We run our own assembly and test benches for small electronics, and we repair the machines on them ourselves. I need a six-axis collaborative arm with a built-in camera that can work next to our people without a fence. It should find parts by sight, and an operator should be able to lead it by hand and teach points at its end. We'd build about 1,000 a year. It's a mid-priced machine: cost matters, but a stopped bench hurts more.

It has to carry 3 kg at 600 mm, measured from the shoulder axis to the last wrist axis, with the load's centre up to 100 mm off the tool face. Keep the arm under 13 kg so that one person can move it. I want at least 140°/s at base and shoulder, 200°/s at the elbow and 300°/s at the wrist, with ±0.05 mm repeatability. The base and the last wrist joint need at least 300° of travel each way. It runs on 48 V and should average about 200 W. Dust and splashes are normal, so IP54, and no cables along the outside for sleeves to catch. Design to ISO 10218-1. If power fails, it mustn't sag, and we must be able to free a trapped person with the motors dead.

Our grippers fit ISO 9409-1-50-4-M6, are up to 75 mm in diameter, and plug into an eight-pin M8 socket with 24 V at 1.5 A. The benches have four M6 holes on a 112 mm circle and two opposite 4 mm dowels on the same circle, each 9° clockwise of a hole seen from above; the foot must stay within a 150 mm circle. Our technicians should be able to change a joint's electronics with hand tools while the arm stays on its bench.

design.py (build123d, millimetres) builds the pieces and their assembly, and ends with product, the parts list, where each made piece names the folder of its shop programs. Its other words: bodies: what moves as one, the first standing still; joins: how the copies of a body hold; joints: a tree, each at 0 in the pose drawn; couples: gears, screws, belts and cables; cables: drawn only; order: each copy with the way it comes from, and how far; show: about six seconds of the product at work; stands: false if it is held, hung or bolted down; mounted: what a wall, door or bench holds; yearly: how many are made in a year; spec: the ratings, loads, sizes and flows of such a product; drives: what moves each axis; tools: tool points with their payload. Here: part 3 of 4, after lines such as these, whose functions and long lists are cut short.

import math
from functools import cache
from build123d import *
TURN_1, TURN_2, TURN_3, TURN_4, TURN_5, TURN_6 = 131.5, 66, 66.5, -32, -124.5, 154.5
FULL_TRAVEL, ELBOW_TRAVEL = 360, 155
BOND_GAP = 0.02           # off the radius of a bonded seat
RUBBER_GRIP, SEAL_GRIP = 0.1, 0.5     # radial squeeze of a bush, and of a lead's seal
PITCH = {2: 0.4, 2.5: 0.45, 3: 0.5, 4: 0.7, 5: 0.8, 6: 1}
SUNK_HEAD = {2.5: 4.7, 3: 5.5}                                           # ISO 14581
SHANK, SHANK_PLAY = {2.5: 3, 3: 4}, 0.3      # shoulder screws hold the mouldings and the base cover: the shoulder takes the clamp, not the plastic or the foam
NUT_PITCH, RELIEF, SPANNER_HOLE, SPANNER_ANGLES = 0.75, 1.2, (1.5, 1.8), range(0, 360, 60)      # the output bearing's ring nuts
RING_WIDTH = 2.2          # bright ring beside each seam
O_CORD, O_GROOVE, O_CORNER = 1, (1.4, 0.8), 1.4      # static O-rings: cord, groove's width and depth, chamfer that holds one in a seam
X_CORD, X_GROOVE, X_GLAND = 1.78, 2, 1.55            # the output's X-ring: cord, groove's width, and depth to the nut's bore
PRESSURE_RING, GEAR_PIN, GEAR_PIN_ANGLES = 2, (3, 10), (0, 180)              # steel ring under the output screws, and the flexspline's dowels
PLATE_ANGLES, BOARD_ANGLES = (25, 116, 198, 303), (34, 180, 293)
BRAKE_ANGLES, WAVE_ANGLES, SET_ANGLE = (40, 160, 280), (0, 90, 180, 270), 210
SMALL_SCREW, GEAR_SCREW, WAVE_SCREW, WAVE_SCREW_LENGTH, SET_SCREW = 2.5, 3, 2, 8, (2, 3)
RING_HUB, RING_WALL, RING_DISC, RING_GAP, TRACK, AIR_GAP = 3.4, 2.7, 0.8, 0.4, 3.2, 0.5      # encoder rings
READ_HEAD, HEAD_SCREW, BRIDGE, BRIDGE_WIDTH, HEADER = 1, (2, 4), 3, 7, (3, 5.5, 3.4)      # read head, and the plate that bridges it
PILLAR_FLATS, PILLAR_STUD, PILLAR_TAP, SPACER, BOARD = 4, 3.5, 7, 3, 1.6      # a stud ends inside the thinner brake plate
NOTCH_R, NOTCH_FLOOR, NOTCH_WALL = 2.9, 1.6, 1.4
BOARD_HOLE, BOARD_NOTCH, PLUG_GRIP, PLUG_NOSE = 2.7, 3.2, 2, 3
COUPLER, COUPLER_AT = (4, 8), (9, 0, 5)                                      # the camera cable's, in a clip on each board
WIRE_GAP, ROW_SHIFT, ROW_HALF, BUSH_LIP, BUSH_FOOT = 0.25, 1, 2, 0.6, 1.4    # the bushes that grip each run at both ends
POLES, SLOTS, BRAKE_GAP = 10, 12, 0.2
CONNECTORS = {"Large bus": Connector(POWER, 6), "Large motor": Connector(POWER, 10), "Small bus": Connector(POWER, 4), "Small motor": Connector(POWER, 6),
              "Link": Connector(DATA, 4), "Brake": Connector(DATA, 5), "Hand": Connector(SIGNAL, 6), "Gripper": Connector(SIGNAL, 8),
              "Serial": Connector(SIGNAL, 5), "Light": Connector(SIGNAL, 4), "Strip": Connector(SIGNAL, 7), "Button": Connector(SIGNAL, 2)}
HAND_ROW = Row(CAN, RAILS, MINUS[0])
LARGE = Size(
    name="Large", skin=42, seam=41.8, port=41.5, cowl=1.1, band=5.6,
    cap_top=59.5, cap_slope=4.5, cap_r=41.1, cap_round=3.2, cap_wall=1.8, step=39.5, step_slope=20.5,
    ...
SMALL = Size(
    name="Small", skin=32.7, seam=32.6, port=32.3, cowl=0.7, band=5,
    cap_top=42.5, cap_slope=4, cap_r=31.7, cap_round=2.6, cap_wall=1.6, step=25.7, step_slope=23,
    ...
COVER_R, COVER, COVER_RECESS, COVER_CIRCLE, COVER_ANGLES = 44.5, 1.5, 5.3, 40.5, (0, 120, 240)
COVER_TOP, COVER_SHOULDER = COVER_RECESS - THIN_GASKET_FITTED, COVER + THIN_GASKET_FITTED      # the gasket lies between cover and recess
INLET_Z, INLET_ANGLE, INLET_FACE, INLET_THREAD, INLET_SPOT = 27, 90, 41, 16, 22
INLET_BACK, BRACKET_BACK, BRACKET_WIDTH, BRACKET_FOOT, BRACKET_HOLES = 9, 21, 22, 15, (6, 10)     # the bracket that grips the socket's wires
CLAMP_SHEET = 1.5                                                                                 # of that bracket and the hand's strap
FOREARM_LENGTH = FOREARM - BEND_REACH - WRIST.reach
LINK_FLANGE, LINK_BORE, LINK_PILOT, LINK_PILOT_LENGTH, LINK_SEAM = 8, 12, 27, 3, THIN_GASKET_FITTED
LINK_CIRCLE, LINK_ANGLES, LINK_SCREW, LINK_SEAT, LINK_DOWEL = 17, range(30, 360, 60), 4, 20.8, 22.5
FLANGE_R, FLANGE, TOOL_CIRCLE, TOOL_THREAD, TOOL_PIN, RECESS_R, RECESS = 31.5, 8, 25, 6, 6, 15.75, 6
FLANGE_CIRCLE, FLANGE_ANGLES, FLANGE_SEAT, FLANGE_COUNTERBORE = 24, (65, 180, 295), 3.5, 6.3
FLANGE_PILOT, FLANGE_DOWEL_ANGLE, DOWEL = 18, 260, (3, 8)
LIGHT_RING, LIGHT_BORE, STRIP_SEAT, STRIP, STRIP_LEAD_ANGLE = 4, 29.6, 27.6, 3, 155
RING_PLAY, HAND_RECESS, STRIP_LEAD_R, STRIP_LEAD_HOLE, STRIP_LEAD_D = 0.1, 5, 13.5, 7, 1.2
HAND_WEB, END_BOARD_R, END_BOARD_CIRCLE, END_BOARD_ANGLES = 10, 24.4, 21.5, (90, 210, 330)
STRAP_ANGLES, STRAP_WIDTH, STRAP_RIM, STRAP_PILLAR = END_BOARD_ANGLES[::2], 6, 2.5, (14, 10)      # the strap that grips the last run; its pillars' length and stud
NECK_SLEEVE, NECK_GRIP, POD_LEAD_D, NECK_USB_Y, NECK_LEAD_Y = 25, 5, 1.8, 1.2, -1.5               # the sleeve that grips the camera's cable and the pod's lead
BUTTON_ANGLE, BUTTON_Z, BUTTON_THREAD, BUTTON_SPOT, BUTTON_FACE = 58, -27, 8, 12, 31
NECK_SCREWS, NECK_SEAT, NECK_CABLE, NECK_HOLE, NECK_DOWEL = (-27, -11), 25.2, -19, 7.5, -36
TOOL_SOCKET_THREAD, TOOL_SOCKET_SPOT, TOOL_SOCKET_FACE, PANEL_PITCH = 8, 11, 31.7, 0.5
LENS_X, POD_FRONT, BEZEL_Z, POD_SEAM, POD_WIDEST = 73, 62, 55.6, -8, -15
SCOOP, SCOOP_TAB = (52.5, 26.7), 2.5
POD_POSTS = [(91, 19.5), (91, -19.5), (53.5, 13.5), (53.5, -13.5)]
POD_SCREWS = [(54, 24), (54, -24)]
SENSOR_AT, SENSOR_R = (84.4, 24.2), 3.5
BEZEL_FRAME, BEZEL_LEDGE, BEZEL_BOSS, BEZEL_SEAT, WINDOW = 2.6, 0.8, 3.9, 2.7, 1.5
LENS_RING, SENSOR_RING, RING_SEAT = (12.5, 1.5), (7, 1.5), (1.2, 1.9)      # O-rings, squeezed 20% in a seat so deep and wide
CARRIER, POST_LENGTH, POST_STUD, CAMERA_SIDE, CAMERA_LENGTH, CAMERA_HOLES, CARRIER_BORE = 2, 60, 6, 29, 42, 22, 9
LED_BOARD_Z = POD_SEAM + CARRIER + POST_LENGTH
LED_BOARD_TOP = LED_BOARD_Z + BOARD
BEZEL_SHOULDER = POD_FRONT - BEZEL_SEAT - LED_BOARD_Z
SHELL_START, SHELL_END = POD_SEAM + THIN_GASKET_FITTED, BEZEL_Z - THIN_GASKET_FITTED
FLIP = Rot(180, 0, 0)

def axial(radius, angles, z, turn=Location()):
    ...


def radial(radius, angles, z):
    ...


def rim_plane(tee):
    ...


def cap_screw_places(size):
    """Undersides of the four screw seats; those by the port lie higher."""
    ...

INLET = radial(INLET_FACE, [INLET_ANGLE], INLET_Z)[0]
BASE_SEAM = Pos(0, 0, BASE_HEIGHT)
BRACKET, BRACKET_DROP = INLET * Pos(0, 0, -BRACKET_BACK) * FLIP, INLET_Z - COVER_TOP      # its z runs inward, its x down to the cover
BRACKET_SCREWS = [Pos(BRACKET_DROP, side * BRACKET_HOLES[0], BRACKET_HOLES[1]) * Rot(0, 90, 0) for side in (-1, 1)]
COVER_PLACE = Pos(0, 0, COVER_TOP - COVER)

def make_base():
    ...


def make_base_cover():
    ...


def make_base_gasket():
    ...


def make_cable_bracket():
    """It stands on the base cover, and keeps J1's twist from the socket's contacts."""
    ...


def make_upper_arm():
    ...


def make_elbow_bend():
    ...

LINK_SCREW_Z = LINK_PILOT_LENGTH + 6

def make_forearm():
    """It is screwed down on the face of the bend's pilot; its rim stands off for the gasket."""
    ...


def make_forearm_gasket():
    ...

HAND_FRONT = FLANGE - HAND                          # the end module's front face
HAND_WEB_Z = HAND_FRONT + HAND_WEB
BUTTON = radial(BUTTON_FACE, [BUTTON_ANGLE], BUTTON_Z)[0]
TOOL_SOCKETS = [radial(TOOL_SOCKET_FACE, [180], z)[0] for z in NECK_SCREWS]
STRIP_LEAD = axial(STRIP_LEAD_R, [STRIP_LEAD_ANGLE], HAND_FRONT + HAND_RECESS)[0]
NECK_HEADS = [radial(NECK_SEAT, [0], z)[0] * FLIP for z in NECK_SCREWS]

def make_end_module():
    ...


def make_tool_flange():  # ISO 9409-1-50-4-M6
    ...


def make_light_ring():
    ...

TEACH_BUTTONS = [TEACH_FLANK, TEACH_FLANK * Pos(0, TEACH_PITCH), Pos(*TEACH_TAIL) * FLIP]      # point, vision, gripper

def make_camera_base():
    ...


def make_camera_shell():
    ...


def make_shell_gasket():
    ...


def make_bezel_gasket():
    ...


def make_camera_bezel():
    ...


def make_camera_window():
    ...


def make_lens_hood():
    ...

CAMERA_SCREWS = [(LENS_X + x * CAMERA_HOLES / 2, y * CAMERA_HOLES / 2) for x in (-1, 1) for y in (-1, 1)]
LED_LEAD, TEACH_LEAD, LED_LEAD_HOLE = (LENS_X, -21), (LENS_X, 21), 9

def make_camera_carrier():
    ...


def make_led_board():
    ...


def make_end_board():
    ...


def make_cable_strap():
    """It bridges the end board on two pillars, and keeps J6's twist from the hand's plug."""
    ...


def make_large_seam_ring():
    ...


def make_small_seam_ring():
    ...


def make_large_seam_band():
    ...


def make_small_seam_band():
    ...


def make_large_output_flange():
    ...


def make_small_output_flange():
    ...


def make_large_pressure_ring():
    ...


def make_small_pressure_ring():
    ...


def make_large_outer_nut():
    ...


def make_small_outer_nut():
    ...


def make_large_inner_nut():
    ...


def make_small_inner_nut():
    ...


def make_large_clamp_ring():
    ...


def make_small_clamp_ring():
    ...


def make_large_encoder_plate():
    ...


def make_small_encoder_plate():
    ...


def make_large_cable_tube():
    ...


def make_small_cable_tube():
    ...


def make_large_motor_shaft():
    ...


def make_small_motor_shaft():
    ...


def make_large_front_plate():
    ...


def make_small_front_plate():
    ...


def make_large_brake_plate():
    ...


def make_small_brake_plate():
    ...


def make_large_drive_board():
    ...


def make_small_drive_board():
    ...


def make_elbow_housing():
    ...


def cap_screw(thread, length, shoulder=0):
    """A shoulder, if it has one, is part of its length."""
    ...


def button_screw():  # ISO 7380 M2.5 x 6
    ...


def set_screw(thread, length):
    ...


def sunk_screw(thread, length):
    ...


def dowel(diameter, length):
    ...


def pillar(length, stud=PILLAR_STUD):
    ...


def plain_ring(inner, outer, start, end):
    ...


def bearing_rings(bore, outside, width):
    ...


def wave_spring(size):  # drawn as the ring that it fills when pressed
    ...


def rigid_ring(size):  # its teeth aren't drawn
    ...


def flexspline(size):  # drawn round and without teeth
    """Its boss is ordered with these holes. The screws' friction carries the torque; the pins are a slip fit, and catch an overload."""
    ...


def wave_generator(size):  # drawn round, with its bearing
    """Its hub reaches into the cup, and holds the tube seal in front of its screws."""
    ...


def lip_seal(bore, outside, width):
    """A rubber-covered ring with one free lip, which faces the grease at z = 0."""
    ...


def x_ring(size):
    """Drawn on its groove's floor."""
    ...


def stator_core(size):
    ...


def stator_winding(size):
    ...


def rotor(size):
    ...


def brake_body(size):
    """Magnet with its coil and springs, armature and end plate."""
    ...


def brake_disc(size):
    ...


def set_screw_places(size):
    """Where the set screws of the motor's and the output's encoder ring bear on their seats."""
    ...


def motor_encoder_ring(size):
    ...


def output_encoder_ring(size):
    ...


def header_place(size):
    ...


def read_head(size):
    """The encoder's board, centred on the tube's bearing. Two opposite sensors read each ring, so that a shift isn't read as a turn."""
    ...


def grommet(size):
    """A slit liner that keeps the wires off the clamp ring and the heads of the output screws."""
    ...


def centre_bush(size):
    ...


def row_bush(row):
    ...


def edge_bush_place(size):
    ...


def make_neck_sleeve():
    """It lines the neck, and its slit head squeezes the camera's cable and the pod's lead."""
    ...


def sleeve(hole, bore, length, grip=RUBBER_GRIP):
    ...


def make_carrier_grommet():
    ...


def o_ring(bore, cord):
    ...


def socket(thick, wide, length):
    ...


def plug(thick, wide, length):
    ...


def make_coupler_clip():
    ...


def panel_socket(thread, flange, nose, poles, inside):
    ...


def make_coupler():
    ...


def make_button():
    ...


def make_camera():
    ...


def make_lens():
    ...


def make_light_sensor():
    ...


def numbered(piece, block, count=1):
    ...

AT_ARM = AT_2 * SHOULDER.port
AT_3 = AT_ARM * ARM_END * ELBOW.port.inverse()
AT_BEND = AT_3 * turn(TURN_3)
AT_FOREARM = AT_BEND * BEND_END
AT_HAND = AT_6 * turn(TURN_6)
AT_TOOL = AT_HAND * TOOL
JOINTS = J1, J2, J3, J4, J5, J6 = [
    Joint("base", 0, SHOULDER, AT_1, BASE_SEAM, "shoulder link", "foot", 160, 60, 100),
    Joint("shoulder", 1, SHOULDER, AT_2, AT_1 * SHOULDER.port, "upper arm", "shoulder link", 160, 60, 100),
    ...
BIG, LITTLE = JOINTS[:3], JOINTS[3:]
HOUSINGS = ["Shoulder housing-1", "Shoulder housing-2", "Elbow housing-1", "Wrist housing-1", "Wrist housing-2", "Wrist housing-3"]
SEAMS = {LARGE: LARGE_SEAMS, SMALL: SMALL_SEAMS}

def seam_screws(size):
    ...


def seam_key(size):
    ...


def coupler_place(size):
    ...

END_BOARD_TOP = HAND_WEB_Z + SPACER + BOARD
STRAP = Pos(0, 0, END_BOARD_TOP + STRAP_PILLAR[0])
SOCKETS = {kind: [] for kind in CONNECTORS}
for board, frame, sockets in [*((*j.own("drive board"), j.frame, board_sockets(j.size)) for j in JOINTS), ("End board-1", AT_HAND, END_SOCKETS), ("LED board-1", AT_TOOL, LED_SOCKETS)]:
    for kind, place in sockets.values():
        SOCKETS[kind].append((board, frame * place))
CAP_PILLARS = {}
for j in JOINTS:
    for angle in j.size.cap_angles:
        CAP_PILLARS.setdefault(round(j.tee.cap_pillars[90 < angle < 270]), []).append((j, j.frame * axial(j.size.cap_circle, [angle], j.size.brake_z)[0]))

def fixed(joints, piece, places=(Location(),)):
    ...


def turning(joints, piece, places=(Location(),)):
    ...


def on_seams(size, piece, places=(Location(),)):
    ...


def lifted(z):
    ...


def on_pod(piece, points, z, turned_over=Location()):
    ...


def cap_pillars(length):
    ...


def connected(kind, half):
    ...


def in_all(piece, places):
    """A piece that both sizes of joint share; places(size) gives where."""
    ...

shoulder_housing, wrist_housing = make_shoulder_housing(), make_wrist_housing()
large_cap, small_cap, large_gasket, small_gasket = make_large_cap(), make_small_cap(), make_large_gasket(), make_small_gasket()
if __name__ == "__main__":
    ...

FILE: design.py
    (large_roller, large_bearing, large_steady), (small_roller, small_front, small_rear, small_steady) = (
        [bearing_rings(*sizes) for sizes in bearings] for bearings in (
            (LARGE.roller, LARGE.front_bearing, LARGE.tube_bearing), (SMALL.roller, SMALL.front_bearing, SMALL.rear_bearing, SMALL.tube_bearing)))
    large_bearings = lifted(LARGE.front_bearing_z) + lifted(LARGE.rear_bearing_z)
    pin, button, large_bush = dowel(*DOWEL), make_button(), centre_bush(LARGE)
    assembly = Compound(children=[
        Location() * make_base(),  # Base-1
        COVER_PLACE * make_base_cover(),  # Base cover-1
        Pos(0, 0, COVER_TOP) * make_base_gasket(),  # Base gasket-1
        *[at * cap_screw(3, 8, COVER_SHOULDER) for at in axial(COVER_CIRCLE, COVER_ANGLES, COVER_TOP - COVER, FLIP)],  # Cover screw
        INLET * panel_socket(INLET_THREAD, 21, 15, 12, INLET_BACK),  # Base socket-1
        BRACKET * make_cable_bracket(),  # Cable bracket-1
        *[BRACKET * at * Pos(0, 0, COVER) * cap_screw(3, 6) for at in BRACKET_SCREWS],  # Bracket screw
        *fixed(BIG[:2], shoulder_housing),  # Shoulder housing
        AT_3 * make_elbow_housing(),  # Elbow housing-1
        *fixed(LITTLE, wrist_housing),  # Wrist housing
        AT_ARM * make_upper_arm(),  # Upper arm-1
        AT_BEND * make_elbow_bend(),  # Elbow bend-1
        AT_FOREARM * make_forearm_gasket(),  # Forearm gasket-1
        AT_FOREARM * make_forearm(),  # Forearm-1
        *[AT_FOREARM * at * cap_screw(LINK_SCREW, 14) for at in axial(LINK_CIRCLE, LINK_ANGLES, LINK_SCREW_Z)],  # Forearm screw
        AT_FOREARM * axial(LINK_DOWEL, [180], LINK_PILOT_LENGTH - DOWEL[1] / 2)[0] * pin,  # Dowel-1
        *on_seams(LARGE, make_large_seam_ring()),  # Large seam ring
        *on_seams(LARGE, make_large_seam_band()),  # Large seam band
        *on_seams(LARGE, o_ring(LARGE.seam_o_ring, O_CORD), lifted(0.45 * O_CORD - RING_WIDTH)),  # Large seam O-ring
        *on_seams(LARGE, sunk_screw(LARGE.screw, LARGE.seam_screw), seam_screws(LARGE)),  # Large seam screw
        *on_seams(LARGE, dowel(*LARGE.key), seam_key(LARGE)),  # Large key pin
        *[j.frame * Pos(0, 0, j.tee.cross) * large_cap for j in BIG],  # Large cap
        *[j.frame * Location(rim_plane(j.tee)) * large_gasket for j in BIG],  # Large gasket
        *turning(BIG, make_large_output_flange()),  # Large output flange
        *turning(BIG, x_ring(LARGE)),  # Large output X-ring
        *turning(BIG, large_roller[0], lifted(LARGE.roller_z)),  # Large crossed-roller inner ring
        *fixed(BIG, large_roller[1], lifted(LARGE.roller_z)),  # Large crossed-roller outer ring
        *turning(BIG, make_large_inner_nut()),  # Large inner nut
        *fixed(BIG, make_large_outer_nut()),  # Large outer nut
        *turning(BIG, flexspline(LARGE)),  # Large flexspline
        *turning(BIG, make_large_clamp_ring()),  # Large clamp ring
        *turning(BIG, make_large_pressure_ring(), lifted(LARGE.heads_z)),  # Large pressure ring
        *turning(BIG, cap_screw(*LARGE.output_screw), axial(LARGE.output_circle, LARGE.output_angles, LARGE.heads_z, FLIP)),  # Large output screw
        *turning(BIG, make_large_cable_tube()),  # Large cable tube
        *turning(BIG, grommet(LARGE)),  # Large grommet
        *fixed(BIG, rigid_ring(LARGE)),  # Large rigid ring
        *fixed(BIG, wave_generator(LARGE)),  # Large wave generator
        *fixed(BIG, lip_seal(*LARGE.tube_seal), lifted(LARGE.tube_seal_z)),  # Large tube seal
        *fixed(BIG, cap_screw(GEAR_SCREW, LARGE.gear_screw), axial(LARGE.gear_circle, LARGE.gear_angles, LARGE.gear_z, FLIP)),  # Large gear screw
        *fixed(BIG, make_large_front_plate()),  # Large front plate
        *fixed(BIG, lip_seal(*LARGE.shaft_seal), lifted(LARGE.shaft_seal_z)),  # Large shaft seal
        *fixed(BIG, o_ring(LARGE.plate_o_ring, O_CORD), lifted(LARGE.plate_groove + O_GROOVE[0] / 2)),  # Large plate O-ring
        *fixed(BIG, make_large_motor_shaft()),  # Large motor shaft
        *fixed(BIG, large_bearing[0], large_bearings),  # Large bearing inner ring
        *fixed(BIG, large_bearing[1], large_bearings),  # Large bearing outer ring
        *fixed(BIG, wave_spring(LARGE)),  # Large wave spring
        *fixed(BIG, stator_core(LARGE)),  # Large stator core
        *fixed(BIG, stator_winding(LARGE)),  # Large stator winding
        *fixed(BIG, rotor(LARGE)),  # Large rotor
        *fixed(BIG, make_large_brake_plate()),  # Large brake plate
        *fixed(BIG, brake_body(LARGE)),  # Large brake body
        *fixed(BIG, brake_disc(LARGE)),  # Large brake disc
        *fixed(BIG, cap_screw(SMALL_SCREW, LARGE.brake_screw), axial(LARGE.brake_circle, BRAKE_ANGLES, LARGE.brake_end)),  # Large brake screw
        *fixed(BIG, motor_encoder_ring(LARGE)),  # Large motor encoder ring
        *fixed(BIG, output_encoder_ring(LARGE)),  # Large output encoder ring
        *fixed(BIG, read_head(LARGE)),  # Large encoder read head
        *fixed(BIG, large_steady[0], lifted(LARGE.head_z)),  # Large tube bearing inner ring
        *fixed(BIG, large_steady[1], lifted(LARGE.head_z)),  # Large tube bearing outer ring
        *fixed(BIG, make_large_encoder_plate(), lifted(LARGE.bridge_z)),  # Large encoder plate
        *fixed(BIG, pillar(LARGE.bridge_z - LARGE.brake_z), axial(LARGE.board_circle, LARGE.bridge_angles, LARGE.brake_z)),  # Large encoder pillar
        *fixed(BIG, pillar(LARGE.board_z - LARGE.brake_z), axial(LARGE.board_circle, BOARD_ANGLES, LARGE.brake_z)),  # Large board pillar
        *fixed(BIG, make_large_drive_board(), lifted(LARGE.board_z)),  # Large drive board
        *fixed(BIG, large_bush, lifted(LARGE.board_z)),  # Large centre bush
        BRACKET * large_bush,  # Large centre bush-4
        *fixed(BIG, row_bush(LARGE.row), [edge_bush_place(LARGE)]),  # Large edge bush
        *on_seams(SMALL, make_small_seam_ring()),  # Small seam ring
        *on_seams(SMALL, make_small_seam_band()),  # Small seam band
        *on_seams(SMALL, o_ring(SMALL.seam_o_ring, O_CORD), lifted(0.45 * O_CORD - RING_WIDTH)),  # Small seam O-ring
        *on_seams(SMALL, sunk_screw(SMALL.screw, SMALL.seam_screw), seam_screws(SMALL)),  # Small seam screw
        *on_seams(SMALL, dowel(*SMALL.key), seam_key(SMALL)),  # Small key pin
        *[j.frame * Pos(0, 0, j.tee.cross) * small_cap for j in LITTLE],  # Small cap
        *[j.frame * Location(rim_plane(j.tee)) * small_gasket for j in LITTLE],  # Small gasket
        *turning(LITTLE, make_small_output_flange()),  # Small output flange
        *turning(LITTLE, x_ring(SMALL)),  # Small output X-ring
        *turning(LITTLE, small_roller[0], lifted(SMALL.roller_z)),  # Small crossed-roller inner ring
        *fixed(LITTLE, small_roller[1], lifted(SMALL.roller_z)),  # Small crossed-roller outer ring
        *turning(LITTLE, make_small_inner_nut()),  # Small inner nut
        *fixed(LITTLE, make_small_outer_nut()),  # Small outer nut
        *turning(LITTLE, flexspline(SMALL)),  # Small flexspline
        *turning(LITTLE, make_small_clamp_ring()),  # Small clamp ring
        *turning(LITTLE, make_small_pressure_ring(), lifted(SMALL.heads_z)),  # Small pressure ring
        *turning(LITTLE, cap_screw(*SMALL.output_screw), axial(SMALL.output_circle, SMALL.output_angles, SMALL.heads_z, FLIP)),  # Small output screw
        *turning(LITTLE, make_small_cable_tube()),  # Small cable tube
        *turning(LITTLE, grommet(SMALL)),  # Small grommet
        *fixed(LITTLE, rigid_ring(SMALL)),  # Small rigid ring
        *fixed(LITTLE, wave_generator(SMALL)),  # Small wave generator
        *fixed(LITTLE, lip_seal(*SMALL.tube_seal), lifted(SMALL.tube_seal_z)),  # Small tube seal
        *fixed(LITTLE, cap_screw(GEAR_SCREW, SMALL.gear_screw), axial(SMALL.gear_circle, SMALL.gear_angles, SMALL.gear_z, FLIP)),  # Small gear screw
        *fixed(LITTLE, make_small_front_plate()),  # Small front plate
        *fixed(LITTLE, lip_seal(*SMALL.shaft_seal), lifted(SMALL.shaft_seal_z)),  # Small shaft seal
        *fixed(LITTLE, o_ring(SMALL.plate_o_ring, O_CORD), lifted(SMALL.plate_groove + O_GROOVE[0] / 2)),  # Small plate O-ring
        *fixed(LITTLE, make_small_motor_shaft()),  # Small motor shaft
        *fixed(LITTLE, small_front[0], lifted(SMALL.front_bearing_z)),  # Small front bearing inner ring
        *fixed(LITTLE, small_front[1], lifted(SMALL.front_bearing_z)),  # Small front bearing outer ring
        *fixed(LITTLE, small_rear[0], lifted(SMALL.rear_bearing_z)),  # Small rear bearing inner ring
        *fixed(LITTLE, small_rear[1], lifted(SMALL.rear_bearing_z)),  # Small rear bearing outer ring
        *fixed(LITTLE, wave_spring(SMALL)),  # Small wave spring
        *fixed(LITTLE, stator_core(SMALL)),  # Small stator core
        *fixed(LITTLE, stator_winding(SMALL)),  # Small stator winding
        *fixed(LITTLE, rotor(SMALL)),  # Small rotor
        *fixed(LITTLE, make_small_brake_plate()),  # Small brake plate
        *fixed(LITTLE, brake_body(SMALL)),  # Small brake body
        *fixed(LITTLE, brake_disc(SMALL)),  # Small brake disc
        *fixed(LITTLE, cap_screw(SMALL_SCREW, SMALL.brake_screw), axial(SMALL.brake_circle, BRAKE_ANGLES, SMALL.brake_end)),  # Small brake screw
        *fixed(LITTLE, motor_encoder_ring(SMALL)),  # Small motor encoder ring
        *fixed(LITTLE, output_encoder_ring(SMALL)),  # Small output encoder ring
        *fixed(LITTLE, read_head(SMALL)),  # Small encoder read head
        *fixed(LITTLE, small_steady[0], lifted(SMALL.head_z)),  # Small tube bearing inner ring
        *fixed(LITTLE, small_steady[1], lifted(SMALL.head_z)),  # Small tube bearing outer ring
        *fixed(LITTLE, make_small_encoder_plate(), lifted(SMALL.bridge_z)),  # Small encoder plate
        *fixed(LITTLE, pillar(SMALL.bridge_z - SMALL.brake_z), axial(SMALL.board_circle, SMALL.bridge_angles, SMALL.brake_z)),  # Small encoder pillar
        *fixed(LITTLE, pillar(SMALL.board_z - SMALL.brake_z), axial(SMALL.board_circle, BOARD_ANGLES, SMALL.brake_z)),  # Small board pillar
        *fixed(LITTLE, make_small_drive_board(), lifted(SMALL.board_z)),  # Small drive board
        *fixed(LITTLE, centre_bush(SMALL), lifted(SMALL.board_z)),  # Small centre bush
        *fixed(LITTLE, row_bush(SMALL.row), [edge_bush_place(SMALL)]),  # Small edge bush
        *[j.out * at * dowel(*GEAR_PIN) for j in JOINTS for at in axial(j.size.pin_circle, GEAR_PIN_ANGLES, j.size.gear_pin_z)],  # Gear pin
        *in_all(cap_screw(WAVE_SCREW, WAVE_SCREW_LENGTH), lambda size: axial(size.wave_circle, WAVE_ANGLES, size.wave_z, FLIP)),  # Wave generator screw
        *in_all(cap_screw(SMALL_SCREW, 10), lambda size: axial(size.cap_circle, PLATE_ANGLES, size.brake_z)),  # Plate screw
        *in_all(set_screw(*SET_SCREW), lambda size: [at * Pos(0, 0, SET_SCREW[1]) for at in set_screw_places(size)]),  # Set screw
        *in_all(cap_screw(*HEAD_SCREW), lambda size: axial(size.head_circle, size.bridge_angles, size.head_z, FLIP)),  # Read head screw
        *in_all(button_screw(), lambda size: axial(size.board_circle, size.bridge_angles, size.bridge_z + BRIDGE)),  # Encoder plate screw
        *in_all(cap_screw(SMALL_SCREW, 6), lambda size: axial(size.board_circle, BOARD_ANGLES, size.board_top)),  # Board screw
        *in_all(socket(*HEADER), lambda size: [header_place(size)]),  # Encoder socket
        *in_all(make_coupler_clip(), lambda size: [coupler_place(size)]),  # Coupler clip
        *in_all(make_coupler(), lambda size: [coupler_place(size)]),  # Camera coupler
        *[j.frame * Pos(0, 0, j.tee.cross + NOTCH_FLOOR) * at * cap_screw(SMALL_SCREW, 6, NOTCH_FLOOR) for j in JOINTS for at in cap_screw_places(j.size)],  # Cap screw
        *cap_pillars(27),  # Cap pillar 27
        *cap_pillars(30),  # Cap pillar 30
        *cap_pillars(34),  # Cap pillar 34
        *cap_pillars(38),  # Cap pillar 38
        *connected("Large bus", socket),  # Large bus socket
        *connected("Large bus", plug),  # Large bus plug
        *connected("Large motor", socket),  # Large motor socket
        *connected("Large motor", plug),  # Large motor plug
        *connected("Small bus", socket),  # Small bus socket
        *connected("Small bus", plug),  # Small bus plug
        *connected("Small motor", socket),  # Small motor socket
        *connected("Small motor", plug),  # Small motor plug
        *connected("Link", socket),  # Link socket
        *connected("Link", plug),  # Link plug
        *connected("Brake", socket),  # Brake socket
        *connected("Brake", plug),  # Brake plug
        *connected("Hand", socket),  # Hand socket
        *connected("Hand", plug),  # Hand plug
        *connected("Gripper", socket),  # Gripper socket
        *connected("Gripper", plug),  # Gripper plug
        *connected("Serial", socket),  # Serial socket
        *connected("Serial", plug),  # Serial plug
        *connected("Light", socket),  # Light socket
        *connected("Light", plug),  # Light plug
        *connected("Strip", socket),  # Strip socket
        *connected("Strip", plug),  # Strip plug
        *connected("Button", socket),  # Button socket
        *connected("Button", plug),  # Button plug
        AT_HAND * make_end_module(),  # End module-1
        AT_HAND * Pos(0, 0, HAND_WEB_Z + SPACER) * make_end_board(),  # End board-1
        *[AT_HAND * at * plain_ring(BOARD_HOLE / 2, 2.25, 0, SPACER) for at in axial(END_BOARD_CIRCLE, END_BOARD_ANGLES, HAND_WEB_Z)],  # Spacer
        AT_HAND * axial(END_BOARD_CIRCLE, END_BOARD_ANGLES, END_BOARD_TOP)[1] * cap_screw(SMALL_SCREW, 10),  # End board screw-1
        *[AT_HAND * at * pillar(*STRAP_PILLAR) for at in axial(END_BOARD_CIRCLE, STRAP_ANGLES, END_BOARD_TOP)],  # Strap pillar
        AT_HAND * STRAP * make_cable_strap(),  # Cable strap-1
        *[AT_HAND * STRAP * at * cap_screw(SMALL_SCREW, 6) for at in axial(END_BOARD_CIRCLE, STRAP_ANGLES, CLAMP_SHEET)],  # Strap screw
        AT_HAND * STRAP * row_bush(HAND_ROW),  # Hand bush-1
        *[at * button for at in (AT_HAND * BUTTON, *(AT_TOOL * at for at in TEACH_BUTTONS))],  # Button
        AT_HAND * TOOL_SOCKETS[0] * panel_socket(TOOL_SOCKET_THREAD, 10, 4.5, 5, 9),  # Serial port-1
        AT_HAND * TOOL_SOCKETS[1] * panel_socket(TOOL_SOCKET_THREAD, 10, 4.5, 8, 9),  # Tool socket-1
        AT_HAND * Pos(0, 0, HAND_FRONT) * plain_ring(STRIP_SEAT + BOND_GAP, LIGHT_BORE - 0.4, 0.2, STRIP),  # Light strip-1
        AT_HAND * STRIP_LEAD * sleeve(STRIP_LEAD_HOLE, STRIP_LEAD_D, HAND_WEB - HAND_RECESS, SEAL_GRIP),  # Strip lead seal-1
        AT_TOOL * Pos(0, 0, -FLANGE - LIGHT_RING) * make_light_ring(),  # Light ring-1
        AT_TOOL * make_tool_flange(),  # Tool flange-1
        *[AT_TOOL * at * cap_screw(3, 10) for at in axial(FLANGE_CIRCLE, FLANGE_ANGLES, -FLANGE_SEAT)],  # Flange screw
        AT_TOOL * axial(FLANGE_CIRCLE, [FLANGE_DOWEL_ANGLE], -FLANGE - DOWEL[1] / 2)[0] * pin,  # Dowel-2
        AT_HAND * radial(SMALL.skin - DOWEL[1] / 2, [0], NECK_DOWEL)[0] * pin,  # Dowel-3
        AT_HAND * radial(SMALL.hollow - 1, [0], NECK_CABLE)[0] * make_neck_sleeve(),  # Neck sleeve-1
        AT_TOOL * make_camera_base(),  # Camera base-1
        *[AT_HAND * at * cap_screw(4, 14) for at in NECK_HEADS],  # Neck screw
        AT_TOOL * Pos(0, 0, POD_SEAM) * make_camera_carrier(),  # Camera carrier-1
        AT_TOOL * Pos(LENS_X, 0, POD_SEAM + CARRIER) * make_camera(),  # Camera-1
        AT_TOOL * Pos(LENS_X, 0, POD_SEAM + CARRIER) * make_lens(),  # Lens-1
        *on_pod(cap_screw(SMALL_SCREW, 6), CAMERA_SCREWS, POD_SEAM, FLIP),  # Camera screw
        *on_pod(pillar(POST_LENGTH, POST_STUD), POD_POSTS, POD_SEAM + CARRIER),  # Camera post
        *on_pod(make_carrier_grommet(), (LED_LEAD, TEACH_LEAD), POD_SEAM),  # Carrier grommet
        AT_TOOL * Pos(0, 0, POD_SEAM) * make_shell_gasket(),  # Shell gasket-1
        AT_TOOL * make_camera_shell(),  # Camera shell-1
        AT_TOOL * Pos(0, 0, SHELL_END) * make_bezel_gasket(),  # Bezel gasket-1
        *on_pod(cap_screw(3, 8, SCOOP_TAB), POD_SCREWS, POD_SEAM + SCOOP_TAB),  # Shell screw
        AT_TOOL * Pos(0, 0, LED_BOARD_Z) * make_led_board(),  # LED board-1
        AT_TOOL * Pos(*SENSOR_AT, LED_BOARD_TOP) * make_light_sensor(),  # Light sensor-1
        AT_TOOL * Pos(LENS_X, 0, LED_BOARD_TOP) * make_lens_hood(),  # Lens hood-1
        AT_TOOL * Pos(LENS_X, 0, LED_BOARD_TOP + RING_SEAT[1] / 2) * o_ring(*LENS_RING),  # Lens O-ring-1
        AT_TOOL * Pos(*SENSOR_AT, LED_BOARD_TOP + RING_SEAT[1] / 2) * o_ring(*SENSOR_RING),  # Sensor O-ring-1
        AT_TOOL * make_camera_bezel(),  # Camera bezel-1
        AT_TOOL * Pos(0, 0, POD_FRONT - WINDOW) * make_camera_window(),  # Camera window-1
        *on_pod(cap_screw(SMALL_SCREW, 10, BEZEL_SHOULDER), POD_POSTS, POD_FRONT - BEZEL_SEAT),  # Bezel screw
    ])


# ================================================================ the product
def point(place, x=0, y=0, z=0):
    return [round(v, 3) for v in (place * Pos(x, y, z)).position]


def way(place, x=0, y=0, z=0):
    return [round(v, 5) for v in (place * Pos(x, y, z)).position - place.position]


def made(folder, material, finish, **more):
    return {"folder": folder, "material": material, "finish": finish, **more}


def bought(name, finish, material, grams, **more):
    return {"bought": name, "finish": finish, "material": material, "grams": grams, **more}


def thread(male, diameter, start, end, pitch=None):
    return {"male": male, "d": diameter, "pitch": pitch or PITCH[diameter], "from": list(start), "to": list(end)}


def nut_thread(male, radius, start, end):
    return [thread(male, 2 * radius, (0, 0, start), (0, 0, end), NUT_PITCH)]


# Screws and nuts that clamp only metal go in with medium thread locker, which the joins leave out
def iso_screw(diameter, length, finish="stainless steel"):
    """Stainless ones are A2-70, blackened ones class 12.9."""
    return {"bought": f"ISO4762 M{diameter}x{length}", "finish": finish}

def sealing_screw(diameter, length, shoulder=0):  # the O-ring lies in a groove under the head and isn't drawn
    """A dry nylon patch locks it: no liquid locker comes near the mouldings, which it would crack."""
    kind = f"shoulder screw M{diameter} x {length}, shoulder {SHANK[diameter]} x {shoulder:g}" if shoulder else f"socket screw M{diameter} x {length}"
    return bought(f"self-sealing {kind}, O-ring under the head, nylon patch", "stainless steel", STEEL, round(0.0065 * diameter ** 2 * (length + 2.5 * diameter), 2),
                  threads=[thread(True, diameter, (0, 0, -shoulder), (0, 0, -length))])


def pillar_piece(length, stud=PILLAR_STUD):
    return bought(f"hexagon pillar M2.5 x {length:g}, male and female", "brass", "brass", round(0.1 * length, 1),
                  threads=[thread(True, SMALL_SCREW, (0, 0, 0), (0, 0, -stud)), thread(False, SMALL_SCREW, (0, 0, length), (0, 0, length - PILLAR_TAP))])


def row_bush_piece(row):
    return bought(f"slit cable insert, oval, {2 * ROW_HALF} x {row.centres + 2 * ROW_HALF:.1f}, {len(row.wires)} wires", "black rubber", "silicone", round(0.015 * row.width, 1))


CAST, BAR, STEEL, HIGH_TENSILE = "aluminium A356", "aluminium 6061-T6", "steel", "blackened steel"      # castings are treated to T6 before machining, which their routes leave out
ARM_GREY, CAP_GREY, LIGHT_GREY = "#5a5a57 paint", "#3f4343 plastic", "#b4b7b7"


def bearing_piece(name, sold_as, grams):
    return {f"{name} {ring} ring": bought(sold_as, STEEL, STEEL, share) for ring, share in zip(("inner", "outer"), grams)}


def sized_pieces(size, roller, steady, grams):
    """roller, steady: the output's and the cable tube's bearing. grams: rigid ring, flexspline, wave generator, core, winding, rotor, brake, disc."""
    folder, (rated, peak), (dynamic, static) = size.name.lower(), size.gear_nm, size.roller_kn
    gear = f"strain wave reducer, cup-type component set, size {size.gear}, {size.ratio}:1, {2 * size.rigid} across, hollow generator with a seal seat, {rated} Nm on average, {peak} Nm peak"
    stator = f"frameless motor stator {2 * size.stator} x {size.stack}, 48 V, {size.motor_nm} Nm, {size.motor_amps} A peak, with thermistor"
    brake = f"spring-applied disc brake 24 V {size.brake_watts} W, held open at 12 V, {size.brake_nm} Nm"
    pieces = {
        "seam ring": made(f"{folder}_seam_ring", "acetal (POM)", "#e6e6e2 plastic"),
        "seam band": made(f"{folder}_seam_band", "rubber NBR", "black rubber"),
        "cap": made(f"{folder}_cap", "PC-ABS", CAP_GREY),
        "gasket": made(f"{folder}_gasket", "foam", "black rubber"),      # self-adhesive on the cap's side
        "output flange": made(f"{folder}_output_flange", BAR, "aluminium", threads=nut_thread(True, size.inner_thread, size.roller_end + RELIEF - 0.2, size.sleeve_end)),
        "inner nut": made(f"{folder}_inner_nut", BAR, "aluminium", threads=nut_thread(False, size.inner_thread, size.roller_end, size.sleeve_end)),
        "outer nut": made(f"{folder}_outer_nut", BAR, "aluminium", threads=nut_thread(True, size.outer_thread, size.nut_z, size.nut_step)),
        "pressure ring": made(f"{folder}_pressure_ring", "steel C45", "zinc steel"),
        "clamp ring": made(f"{folder}_clamp_ring", "steel C45", "steel"),
        "cable tube": made(f"{folder}_cable_tube", "stainless steel 304", "stainless steel"),
        "front plate": made(f"{folder}_front_plate", BAR, "aluminium"),
        "motor shaft": made(f"{folder}_motor_shaft", "alloy steel 42CrMo4", "steel"),
        "brake plate": made(f"{folder}_brake_plate", BAR, "aluminium"),
        "encoder plate": made(f"{folder}_encoder_plate", "aluminium 5052-H32", "aluminium"),
        "drive board": made(f"{folder}_drive_board", "FR4", "green"),
        "seam screw": bought(f"countersunk screw ISO 14581 M{size.screw} x {size.seam_screw}, class 10.9", "zinc steel", STEEL, round(0.0065 * size.screw ** 2 * size.seam_screw, 2),
                             threads=[thread(True, size.screw, (0, 0, (size.screw - SUNK_HEAD[size.screw]) / 2), (0, 0, -size.seam_screw))]),
        "key pin": {"bought": "ISO2338 %gx%g" % size.key},
        "seam O-ring": {"bought": f"ORING {size.seam_o_ring}x{O_CORD}"},
        "plate O-ring": {"bought": f"ORING {size.plate_o_ring}x{O_CORD}"},
        "output X-ring": bought(f"X-ring {size.x_ring} x {X_CORD}, NBR 70", "black rubber", "rubber NBR", round(0.01 * size.x_ring, 1)),
        **{f"{name} seal": bought("shaft seal for grease, one lip, no spring, NBR, %d x %d x %d" % seal, "black rubber", "rubber NBR", round(0.02 * seal[1] * seal[2], 1))
           for name, seal in (("shaft", size.shaft_seal), ("tube", size.tube_seal))},
        "output screw": iso_screw(*size.output_screw, HIGH_TENSILE),
        "gear screw": iso_screw(GEAR_SCREW, size.gear_screw, HIGH_TENSILE),
        "brake screw": iso_screw(SMALL_SCREW, size.brake_screw),
        "grommet": bought(f"slit cable grommet for a {2 * size.tube_bore:g} mm bore", "black rubber", "rubber", 0.4),
        "centre bush": bought(f"slit cable insert, round, {2 * size.board_bore:g} mm, {len(size.wires)} wires", "black rubber", "silicone", round(0.07 * size.board_bore, 1)),
        "edge bush": row_bush_piece(size.row),
        **bearing_piece("crossed-roller", f"crossed-roller bearing {roller[0]}, %d x %d x %d, C {dynamic} kN, C0 {static} kN" % size.roller, roller[1]),
        **bearing_piece("tube bearing", f"ball bearing {steady[0]}, %d x %d x %d" % size.tube_bearing, steady[1]),
        "rigid ring": bought(gear, "cast iron", STEEL, grams[0]),
        "flexspline": bought(gear, STEEL, STEEL, grams[1]),
        "wave generator": bought(gear, STEEL, STEEL, grams[2]),
        "stator core": bought(stator, "blackened steel", STEEL, grams[3]),
        "stator winding": bought(stator, "copper", "copper", grams[4]),
        "rotor": bought(f"frameless motor rotor, {POLES} poles, bore {2 * size.rotor_seat:g}", "nickel", STEEL, grams[5]),
        "wave spring": bought(f"wave spring washer for a {size.rear_bearing[1]} mm bearing, 2 mm free, {size.preload} N fitted", "blackened steel", STEEL, 0.8),
        "brake body": bought(brake, "zinc steel", STEEL, grams[6]),
        "brake disc": bought(brake, "#6b4a2b plastic", "bakelite", grams[7]),
        "motor encoder ring": bought(f"magnetic encoder ring {2 * size.encoder:g}, absolute", "blackened steel", STEEL, round(0.5 * size.encoder), threads=set_thread(size, 0)),
        "output encoder ring": bought(f"magnetic encoder ring {2 * (size.encoder - TRACK - AIR_GAP):.1f}, absolute", "blackened steel", STEEL, round(0.3 * size.encoder), threads=set_thread(size, 1)),
        "encoder read head": bought(f"dual encoder read head {2 * size.encoder:g}, 20 bit, with self-powered turn counter, 3.3 V", "#1d4f91 plastic", "FR4", 4),
        "encoder pillar": pillar_piece(size.bridge_z - size.brake_z),
        "board pillar": pillar_piece(size.board_z - size.brake_z)}
    return {f"{size.name} {name}": piece for name, piece in pieces.items()}


def set_thread(size, ring):
    return [thread(False, SET_SCREW[0], *(point(set_screw_places(size)[ring], z=z) for z in (0, RING_WALL)))]


def connector_pieces(kind, connector):
    name = f"latched plug and socket, Molex {connector.series} {connector.pitch:g} mm, {connector.poles} poles, {connector.amps} A a pole"
    return {f"{kind} {half}": bought(name, finish, "PA6", round(0.03 * connector.poles * connector.pitch, 2)) for half, finish in (("socket", "#e8e2cf plastic"), ("plug", "black plastic"))}


CAMERA = "colour camera module, 5 megapixels, autofocus from 100 mm, USB 3, 5 V"
PIECES = {
    "Base": made("base", CAST, LIGHT_GREY + " paint"),
    "Base cover": made("base_cover", "aluminium 5052-H32", "aluminium"),
    "Base gasket": made("base_gasket", "foam", "black rubber"),      # self-adhesive on the cover's side
    "Cable bracket": made("cable_bracket", "stainless steel 304", "stainless steel"),
    **{f"{name} housing": made(f"{name.lower()}_housing", CAST, ARM_GREY, threads=nut_thread(False, size.outer_thread, size.rim, size.roller_z - RELIEF))
       for name, size in (("Shoulder", LARGE), ("Elbow", LARGE), ("Wrist", SMALL))},
    "Upper arm": made("upper_arm", CAST, ARM_GREY),
    "Elbow bend": made("elbow_bend", CAST, ARM_GREY),
    "Forearm": made("forearm", CAST, ARM_GREY),
    "Forearm gasket": made("forearm_gasket", "foam", "black rubber"),
    **sized_pieces(LARGE, ("RA6008", (40, 50)), ("6702-2RS", (1.4, 2)), (95, 30, 89, 207, 156, 93, 140, 6)),
    **sized_pieces(SMALL, ("RAU5005", (15, 17)), ("6700-2RS", (0.8, 1.1)), (40, 14, 35, 85, 62, 28, 56, 3)),
    **{f"Large bearing {ring} ring": {"bought": "BEARING 6805"} for ring in ("inner", "outer")},      # all the motor's bearings have non-contact seals
    **bearing_piece("Small front bearing", "ball bearing 6704-2RU, %d x %d x %d" % SMALL.front_bearing, (2.5, 3.4)),
    **{f"Small rear bearing {ring} ring": {"bought": "BEARING 6803"} for ring in ("inner", "outer")},
    **{f"Cap pillar {length}": pillar_piece(length) for length in CAP_PILLARS},
    **{name: piece for kind, connector in CONNECTORS.items() for name, piece in connector_pieces(kind, connector).items()},
    "Encoder socket": bought("board socket, 2 x 4 poles, 1.27 mm", "black plastic", "PA6", 0.15),
    "Coupler clip": bought("solder-on spring clip for 4 mm", "nickel", "phosphor bronze", 0.2),
    "Camera coupler": bought("shielded in-line plug and socket, micro-coaxial, 5 V 1 A and USB", "nickel", "brass", 0.5),      # drawn mated, as one
    "End module": made("end_module", BAR, LIGHT_GREY + " paint"),
    "End board": made("end_board", "FR4", "green"),
    "Cable strap": made("cable_strap", "stainless steel 304", "stainless steel"),
    "Hand bush": row_bush_piece(HAND_ROW), "Strap pillar": pillar_piece(*STRAP_PILLAR),
    "Light ring": made("light_ring", "PC", "#8fe6c8 plastic"),
    "Tool flange": made("tool_flange", BAR, "aluminium"),
    "Camera base": made("camera_base", CAST, LIGHT_GREY + " paint"),
    "Camera carrier": made("camera_carrier", "aluminium 5052-H32", "aluminium"),
    "Camera shell": made("camera_shell", "PC-ABS", LIGHT_GREY + " plastic"),
    "Camera bezel": made("camera_bezel", "PC-ABS", "#9a9e9c plastic"),
    "Shell gasket": made("shell_gasket", "foam", "#8c908f plastic"),
    "Bezel gasket": made("bezel_gasket", "foam", "#8c908f plastic"),
    "Camera window": made("camera_window", "PC", "clear"),
    "Lens hood": made("lens_hood", "PC", "#d6d6d2 plastic"),
    "LED board": made("led_board", "FR4", "black"),
    "Camera": bought(CAMERA, "#77797c paint", "aluminium", 70, threads=[thread(False, SMALL_SCREW, (x - LENS_X, y, 0), (x - LENS_X, y, 5.5)) for x, y in CAMERA_SCREWS]),
    "Lens": bought(CAMERA, "#101512 plastic", "glass", 0.5),
    "Light sensor": bought("ambient light sensor, 7 mm can", "black plastic", "PC", 0.5),
    "Light strip": bought("flexible LED strip, RGB, 24 V 2 W, 3 mm wide, IP65", "white plastic", "silicone", 2),
    "Button": bought("sealed push button M8, 24 V", "stainless steel", STEEL, 3, threads=[thread(True, BUTTON_THREAD, (0, 0, 0), (0, 0, -8), PANEL_PITCH)]),
    "Tool socket": bought("M8 panel socket, 8 poles, 24 V 1.5 A", "nickel", "brass", 4, threads=[thread(True, TOOL_SOCKET_THREAD, (0, 0, 0), (0, 0, -9), PANEL_PITCH)]),
    "Serial port": bought("M8 panel socket, 5 poles, 24 V 1.5 A", "nickel", "brass", 4, threads=[thread(True, TOOL_SOCKET_THREAD, (0, 0, 0), (0, 0, -9), PANEL_PITCH)]),
    "Base socket": bought("M16 hybrid panel socket, 48 V 20 A, data and USB", "nickel", "brass", 22, threads=[thread(True, INLET_THREAD, (0, 0, 0), (0, 0, -INLET_BACK), 1.5)]),
    "Neck sleeve": bought(f"slit cable insert with a sleeve {NECK_SLEEVE} long, for a {NECK_HOLE} mm hole, 2 wires", "black rubber", "silicone", 0.5),
    "Strip lead seal": bought(f"slit single-wire seal for a {STRIP_LEAD_HOLE} mm hole", "black rubber", "silicone", 0.25),
    "Carrier grommet": bought("cable grommet for a 9 mm hole in 2 mm sheet", "black rubber", "rubber", 0.2),
    "Lens O-ring": {"bought": "ORING %gx%g" % LENS_RING}, "Sensor O-ring": {"bought": "ORING %gx%g" % SENSOR_RING},
    "Camera post": pillar_piece(POST_LENGTH, POST_STUD),
    "Spacer": bought("spacer sleeve 2.7 x 4.5 x 3", "brass", "brass", 0.25),
    "Dowel": {"bought": "ISO2338 %gx%g" % DOWEL}, "Gear pin": {"bought": "ISO2338 %gx%g" % GEAR_PIN},
    "Bracket screw": sealing_screw(3, 6), "Strap screw": iso_screw(SMALL_SCREW, 6),
    "Cover screw": sealing_screw(3, 8, COVER_SHOULDER), "Forearm screw": iso_screw(LINK_SCREW, 14), "Wave generator screw": iso_screw(WAVE_SCREW, WAVE_SCREW_LENGTH, HIGH_TENSILE),
    "Plate screw": iso_screw(SMALL_SCREW, 10), "Board screw": iso_screw(SMALL_SCREW, 6), "End board screw": iso_screw(SMALL_SCREW, 10),
    "Set screw": {"bought": "ISO4026 M%gx%g" % SET_SCREW}, "Read head screw": iso_screw(*HEAD_SCREW), "Encoder plate screw": {"bought": "ISO7380 M2.5x6"},
    "Flange screw": iso_screw(3, 10), "Neck screw": sealing_screw(4, 14), "Camera screw": iso_screw(SMALL_SCREW, 6),
    "Cap screw": sealing_screw(SMALL_SCREW, 6, NOTCH_FLOOR), "Shell screw": sealing_screw(3, 8, SCOOP_TAB), "Bezel screw": sealing_screw(SMALL_SCREW, 10, BEZEL_SHOULDER)}


def bearings_of(j, ring):
    """Front, then rear."""
    return j.own(f"bearing {ring} ring", 2) if j.size is LARGE else j.own(f"front bearing {ring} ring") + j.own(f"rear bearing {ring} ring")


def cap_pillars_of(j):
    return [f"Cap pillar {length}-{k + 1}" for length, places in CAP_PILLARS.items() for k, (owner, _) in enumerate(places) if owner is j]


def connectors_on(board, half):
    """Its sockets or its plugs, each with its place."""
    return {f"{kind} {half}-{k + 1}": place for kind, places in SOCKETS.items() for k, (owner, place) in enumerate(places) if owner == board}


def seam_copies(size, k, piece, count=1):
    return numbered(f"{size.name} {piece}", k, count)


def each(j, *pieces):
    return [j.own(piece)[0] for piece in pieces]


BODIES = {name: [] for name in ("foot", "shoulder link", "upper arm", "forearm", "wrist link 1", "wrist link 2", "hand")}
JOINS = []
for j, housing_copy in zip(JOINTS, HOUSINGS):
    flange, clamp, tube, shaft, board = each(j, "output flange", "clamp ring", "cable tube", "motor shaft", "drive board")
    soldered, set_screws = [*connectors_on(board, "socket"), *j.common("Encoder socket"), *j.common("Coupler clip")], j.common("Set screw", 2)
    BODIES[j.housing_body] += [
        housing_copy, board, *each(j, "cap", "gasket", "crossed-roller outer ring", "outer nut", "rigid ring", "front plate", "shaft seal", "plate O-ring", "wave spring",
                                   "stator core", "stator winding", "brake plate", "brake body", "encoder plate", "tube bearing outer ring", "encoder read head", "centre bush", "edge bush"),
        *j.own("gear screw", j.size.gears), *j.own("brake screw", 3), *j.own("encoder pillar", 2), *j.own("board pillar", 3), *bearings_of(j, "outer"), *cap_pillars_of(j),
        *j.common("Plate screw", 4), *j.common("Read head screw", 2), *j.common("Encoder plate screw", 2), *j.common("Board screw", 3), *j.common("Cap screw", 4),
        *soldered, *connectors_on(board, "plug"), *j.common("Camera coupler")]
    BODIES[j.output_body] += [flange, clamp, tube, *each(j, "crossed-roller inner ring", "inner nut", "flexspline", "grommet", "output encoder ring", "tube bearing inner ring"),
                              *each(j, "output X-ring", "pressure ring"), *j.own("output screw", j.size.outputs), *j.common("Gear pin", 2), set_screws[1]]
    BODIES[j.rotor_body] = [shaft, *each(j, "wave generator", "tube seal", "rotor", "brake disc", "motor encoder ring"), *bearings_of(j, "inner"), *j.common("Wave generator screw", 4), set_screws[0]]
    JOINS += [[*j.own("stator core"), housing_copy, "glue"], [*j.own("rotor"), shaft, "glue"], [*each(j, "gasket", "cap"), "glue"],
              [tube, clamp, "press"], [tube, clamp, "glue"], [*j.own("grommet"), clamp, "press"], [*j.own("crossed-roller inner ring"), flange, "press"],
              *([*each(j, "tube bearing outer ring", "encoder plate"), how] for how in ("press", "glue")), *([ring, shaft, "press"] for ring in bearings_of(j, "inner")),
              *([bush, board, "press"] for bush in each(j, "centre bush", "edge bush")), *([part, board, "solder"] for part in soldered),
              [*each(j, "shaft seal", "front plate"), "press"], [*each(j, "tube seal", "wave generator"), "press"], *([pin, clamp, "press"] for pin in j.common("Gear pin", 2)),
              [*j.common("Camera coupler"), *j.common("Coupler clip"), "clamp"]]
for size, seams in SEAMS.items():
    for k, (_, body, lip_piece, spigot_piece) in enumerate(seams):
        BODIES[body] += [copy for piece in ("seam ring", "seam band", "seam O-ring", "key pin") for copy in seam_copies(size, k, piece)] + seam_copies(size, k, "seam screw", size.seams)
        if "flange" not in spigot_piece:
            JOINS.append([*seam_copies(size, k, "key pin"), spigot_piece, "press"])
for board in ("End board-1", "LED board-1"):
    BODIES["hand"] += [board, *connectors_on(board, "socket"), *connectors_on(board, "plug")]
    JOINS += [[part, board, "solder"] for part in connectors_on(board, "socket")]
BODIES["foot"] += ["Base-1", "Base cover-1", "Base gasket-1", "Base socket-1", *numbered("Cover screw", 0, 3), "Cable bracket-1", *numbered("Bracket screw", 0, 2), "Large centre bush-4"]
BODIES["upper arm"] += ["Upper arm-1"]
BODIES["forearm"] += ["Elbow bend-1", "Forearm gasket-1", "Forearm-1", "Dowel-1", *numbered("Forearm screw", 0, 6)]
BODIES["hand"] += [
    *(f"{piece}-1" for piece in ("End module", "Serial port", "Tool socket", "Light strip", "Light ring", "Tool flange", "Camera base", "Neck sleeve", "Camera carrier",
                                 "Camera", "Lens", "Camera shell", "Light sensor", "Lens hood", "Camera bezel", "Camera window",
                                 "Strip lead seal", "Shell gasket", "Bezel gasket", "Lens O-ring", "Sensor O-ring", "End board screw", "Cable strap", "Hand bush")), "Dowel-2", "Dowel-3",
    *(copy for count, pieces in ((2, ("Neck screw", "Shell screw", "Carrier grommet", "Strap pillar", "Strap screw")), (3, ("Spacer", "Flange screw")),
                                 (4, ("Button", "Camera screw", "Camera post", "Bezel screw"))) for piece in pieces for copy in numbered(piece, 0, count))]
JOINS += [["Dowel-1", "Elbow bend-1", "press"], ["Dowel-2", "End module-1", "press"], ["Dowel-3", "End module-1", "press"],
          ["Base gasket-1", "Base cover-1", "glue"], ["Large centre bush-4", "Cable bracket-1", "press"], ["Hand bush-1", "Cable strap-1", "press"],
          ["Neck sleeve-1", "End module-1", "press"], ["Light strip-1", "End module-1", "glue"], ["Camera window-1", "Camera bezel-1", "glue"],
          ["Lens hood-1", "Camera window-1", "glue"], ["Light ring-1", "End module-1", "glue"], ["Strip lead seal-1", "End module-1", "press"],
          *([copy, "Camera carrier-1", "press"] for copy in numbered("Carrier grommet", 0, 2)), ["Light sensor-1", "LED board-1", "solder"]]

AXES, COUPLES, DRIVES = [], [], []
for j in JOINTS:
    housing_moves = j in (J1, J2)
    on, moves = (j.output_body, j.housing_body) if housing_moves else (j.housing_body, j.output_body)
    travel = [180 - TURN_3 - ELBOW_TRAVEL, 180 - TURN_3 + ELBOW_TRAVEL] if j is J3 else [-FULL_TRAVEL, FULL_TRAVEL]
    line = {"type": "hinge", "at": point(j.frame, z=(j.size.roller_z + j.size.roller_end) / 2), "axis": way(j.frame, z=1)}
    AXES += [{"name": j.name, "on": on, "moves": moves, "range": travel, **line}, {"name": j.rotor_body, "on": j.housing_body, "moves": j.rotor_body, **line}]
    COUPLES.append({"follows": j.rotor_body, "drive": j.name, "ratio": j.size.ratio * (1 if housing_moves else -1),
                    "between": each(j, "wave generator", "flexspline"), "unit": True})
    DRIVES.append({"joint": j.name, "by": each(j, "stator core", "rotor"), "rated": j.rated, "peak": j.peak, "speed": j.speed, "brake": True})


# ---------------------------------------------------------------- order of assembly
def put(copies, place=None, travel=60, z=1):
    """These copies come in along the place's z axis, from its plus or its minus side."""
    copies = [copies] if isinstance(copies, str) else copies
    return {"put": copies, "from": way(place, z=z), "travel": travel} if place is not None else {"put": copies}


def group(name, steps, place, travel, z=1):
    return [{"group": name, "steps": steps}, put("@" + name, place, travel, z)]


def plug_steps(board, frame, z=1):
    """Each plug comes along the frame's z axis, and then into its socket."""
    return [{"put": [copy], "path": [way(place, z=PLUG_NOSE + 0.5), way(frame, z=40 * z)]} for copy, place in connectors_on(board, "plug").items()]


def key_step(size, k):
    return put(seam_copies(size, k, "key pin"), SEAMS[size][k][0] * seam_key(size)[0], 12)


def stretched_on(copies):
    return {"put": copies, "in_place": "opened"}


def gear_steps(j):
    """The gear goes together on the bench, in full view: the round flexspline into the rigid ring, and the wave generator last, turning on its shaft.
    Two even meshes show that it is centred; it stays in mesh from then on."""
    at, inner, outer = j.frame, bearings_of(j, "inner"), bearings_of(j, "outer")
    tube_steps = [put(j.own("clamp ring")), put(j.own("cable tube"), at, 10), put(j.common("Gear pin", 2), at, 10, -1)]
    plate_steps = [put(j.own("front plate")), put(j.own("shaft seal"), at, 15), stretched_on(j.own("plate O-ring"))]
    shaft_steps = [put(j.own("motor shaft")), put(j.own("rotor"), at, 60), put([inner[0], outer[0]], at, 40, -1), put([inner[1], outer[1]], at, 30),
                   *group(j.name + " front plate", plate_steps, at, 25, -1),
                   *(put(copies, at, 20, -1) for copies in (j.own("wave generator"), j.common("Wave generator screw", 4), j.own("tube seal")))]
    return [put(j.own("flexspline")), *group(j.name + " tube", tube_steps, at, 40), put(j.own("rigid ring"), at, 15), *group(j.name + " shaft", shaft_steps, at, 90)]


def module_steps(j, size, seam):
    """One joint, built and run in on the bench. Stator, rotor, the tube in its clamp ring and its bearing in the encoder plate are bonded: the rest comes apart in the opposite order."""
    at, back, front, board = j.frame, {"travel": 80}, {"travel": 110, "z": -1}, j.own("drive board")[0]
    output_steps = [put(j.own("output flange")), stretched_on(j.own("output X-ring")), put(j.own("outer nut"), at, 25),
                    put(each(j, "crossed-roller inner ring", "crossed-roller outer ring"), at, 20), put(j.own("inner nut"), at, 10)]
    encoder_steps = [put(j.own("encoder plate")), put(each(j, "tube bearing inner ring", "tube bearing outer ring"), at, 10),
                     put(j.own("encoder read head"), at, 10, -1), put(j.common("Read head screw", 2), at, 10, -1)]
    board_steps = [put(board), put([*connectors_on(board, "socket"), *j.common("Coupler clip")], at, 10), put(j.common("Encoder socket"), at, 10, -1)]
    rings = zip(each(j, "motor encoder ring", "output encoder ring"), j.common("Set screw", 2), set_screw_places(size))
    return [
        put(HOUSINGS[j.index]), put(each(j, "stator core", "stator winding"), at, **back),
        *group(j.name + " gear", gear_steps(j), at, **front), put(j.own("gear screw", size.gears), at, **front),
        *(put(copies, at, **back) for copies in (j.own("wave spring"), j.own("brake plate"), j.common("Plate screw", 4))),
        *group(j.name + " output", output_steps, at, **front), put(j.own("pressure ring"), at, 20, -1), put(j.own("output screw", size.outputs), at, 25, -1), key_step(size, seam),
        put(each(j, "brake body", "brake disc"), at, **back), put(j.own("brake screw", 3), at, **back),
        *(step for ring, screw, place in rings for step in (put(ring, at, **back), put(screw, at * place, 40))),
        put(j.own("encoder pillar", 2), at, **back), *group(j.name + " encoder", encoder_steps, at, **back),
        *(put(copies, at, **back) for copies in (j.common("Encoder plate screw", 2), j.own("board pillar", 3), cap_pillars_of(j))),
        *group(j.name + " board", board_steps, at, **back), put(j.common("Board screw", 3), at, **back), put(j.own("grommet"), at, 15, -1)]


def closing_steps(j):
    """The finished runs, drawn through as each seam was closed, are gripped and plugged in from above."""
    return [put(each(j, "centre bush", "edge bush"), j.frame, 10), *plug_steps(*j.own("drive board"), j.frame),
            {"put": j.common("Camera coupler"), "path": [way(j.frame, x=-COUPLER[1]), way(j.frame, z=40)]},
            *group(j.name + " cap", [put(j.own("cap")), put(j.own("gasket"), j.frame, 30, -1)], j.frame, 60), put(j.common("Cap screw", 4), j.frame, 60)]


def seam_steps(size, k, steps, name, onto_lip):
    """Ring on the lip and O-ring in it, spigot into the lip, screws crosswise, band over the screws."""
    frame, screws = SEAMS[size][k][0], seam_copies(size, k, "seam screw", size.seams)
    ring = put(seam_copies(size, k, "seam ring") + seam_copies(size, k, "seam O-ring"), frame, 20)
    joining = [ring, *group(name, steps, frame, 30)] if onto_lip else group(name, [*steps, ring], frame, 30, -1)
    crosswise = [(n // 2 + n % 2 * size.seams // 2) for n in range(size.seams)]
    return [*joining, *(put(screws[n], frame * seam_screws(size)[n], 14) for n in crosswise), stretched_on(seam_copies(size, k, "seam band"))]


FOREARM_STEPS = [put("Elbow bend-1"), put(["Dowel-1", "Forearm gasket-1"], AT_FOREARM, 10), put("Forearm-1", AT_FOREARM, 15),
                 put(numbered("Forearm screw", 0, 6), AT_FOREARM, FOREARM_LENGTH + 15), key_step(SMALL, 0)]
END_STEPS = [
    put("End module-1"), put(["Dowel-3", "Neck sleeve-1"], AT_HAND * radial(0, [0], 0)[0], 12), put("Camera base-1", AT_HAND * radial(0, [0], 0)[0], 25),
    *({"put": [f"Neck screw-{k + 1}"], "path": [way(AT_HAND, x=-18), way(AT_HAND, z=50)]} for k in range(2)),
    put("Light strip-1", AT_TOOL, 10), put("Strip lead seal-1", AT_TOOL, 12), put(numbered("Spacer", 0, 3), AT_HAND),
    *group("end board", [put("End board-1"), put([*connectors_on("End board-1", "socket")], AT_HAND, 10)], AT_HAND, 60), put(["End board screw-1", *numbered("Strap pillar", 0, 2)], AT_HAND),
    put("Button-1", AT_HAND * BUTTON, 15), put(["Serial port-1", "Tool socket-1"], AT_HAND * TOOL_SOCKETS[0], 15), *plug_steps("End board-1", AT_HAND),
    put("Cable strap-1", AT_HAND, 30), put(numbered("Strap screw", 0, 2), AT_HAND, 35), put("Hand bush-1", AT_HAND, 30),
    put("Light ring-1", AT_TOOL, 10), put("Dowel-2", AT_TOOL, 10), put("Tool flange-1", AT_TOOL, 15), put(numbered("Flange screw", 0, 3), AT_TOOL, 20)]
CAMERA_STEPS = [
    *(put(f"Button-{k + 2}", AT_TOOL * at, 15) for k, at in enumerate(TEACH_BUTTONS)),
    *group("camera", [put("Camera carrier-1"), put(numbered("Carrier grommet", 0, 2), AT_TOOL, 6), put(["Camera-1", "Lens-1"], AT_TOOL, 15),
                      put(numbered("Camera screw", 0, 4), AT_TOOL, 15, -1)], AT_TOOL, 20),
    put(numbered("Camera post", 0, 4), AT_TOOL, 80), put("Shell gasket-1", AT_TOOL, 80), put("Camera shell-1", AT_TOOL, 80), put(numbered("Shell screw", 0, 2), AT_TOOL, 80),
    *group("ring light", [put("LED board-1"), put("Light sensor-1", AT_TOOL, 10), put([*connectors_on("LED board-1", "socket")], AT_TOOL, 10, -1), *plug_steps("LED board-1", AT_TOOL, -1)], AT_TOOL, 25),
    put(["Bezel gasket-1", "Lens O-ring-1", "Sensor O-ring-1"], AT_TOOL, 15),
    *group("bezel", [put("Camera bezel-1"), put("Camera window-1", AT_TOOL, 5), put("Lens hood-1", AT_TOOL, 10, -1)], AT_TOOL, 15), put(numbered("Bezel screw", 0, 4), AT_TOOL, 20)]
COVER_STEPS = [put("Base cover-1"), put("Base gasket-1", BASE_SEAM, 5), put("Cable bracket-1", BASE_SEAM, 10), put(numbered("Bracket screw", 0, 2), BASE_SEAM, 10, -1), put("Large centre bush-4", BRACKET, 10)]
ORDER = [
    *group("base", [put("Base-1"), put("Base socket-1", INLET, 15), *group("cover", COVER_STEPS, BASE_SEAM, 45, -1), put(numbered("Cover screw", 0, 3), BASE_SEAM, 15, -1)], None, 0),
    *seam_steps(LARGE, 0, module_steps(J1, LARGE, 0), "J1 module", True),
    *seam_steps(LARGE, 1, module_steps(J2, LARGE, 1), "J2 module", True),
    *seam_steps(LARGE, 2, [put("Upper arm-1"), key_step(LARGE, 2), key_step(LARGE, 3)], "upper arm", True),
    *seam_steps(LARGE, 3, module_steps(J3, LARGE, 4), "J3 module", False),
    *seam_steps(LARGE, 4, FOREARM_STEPS, "forearm", False),
    *seam_steps(SMALL, 0, module_steps(J4, SMALL, 1), "J4 module", False),
    *seam_steps(SMALL, 1, module_steps(J5, SMALL, 2), "J5 module", False),
    *seam_steps(SMALL, 2, module_steps(J6, SMALL, 3), "J6 module", False),
    *seam_steps(SMALL, 3, END_STEPS, "end module", False), *CAMERA_STEPS,
    *(step for j in JOINTS for step in closing_steps(j))]
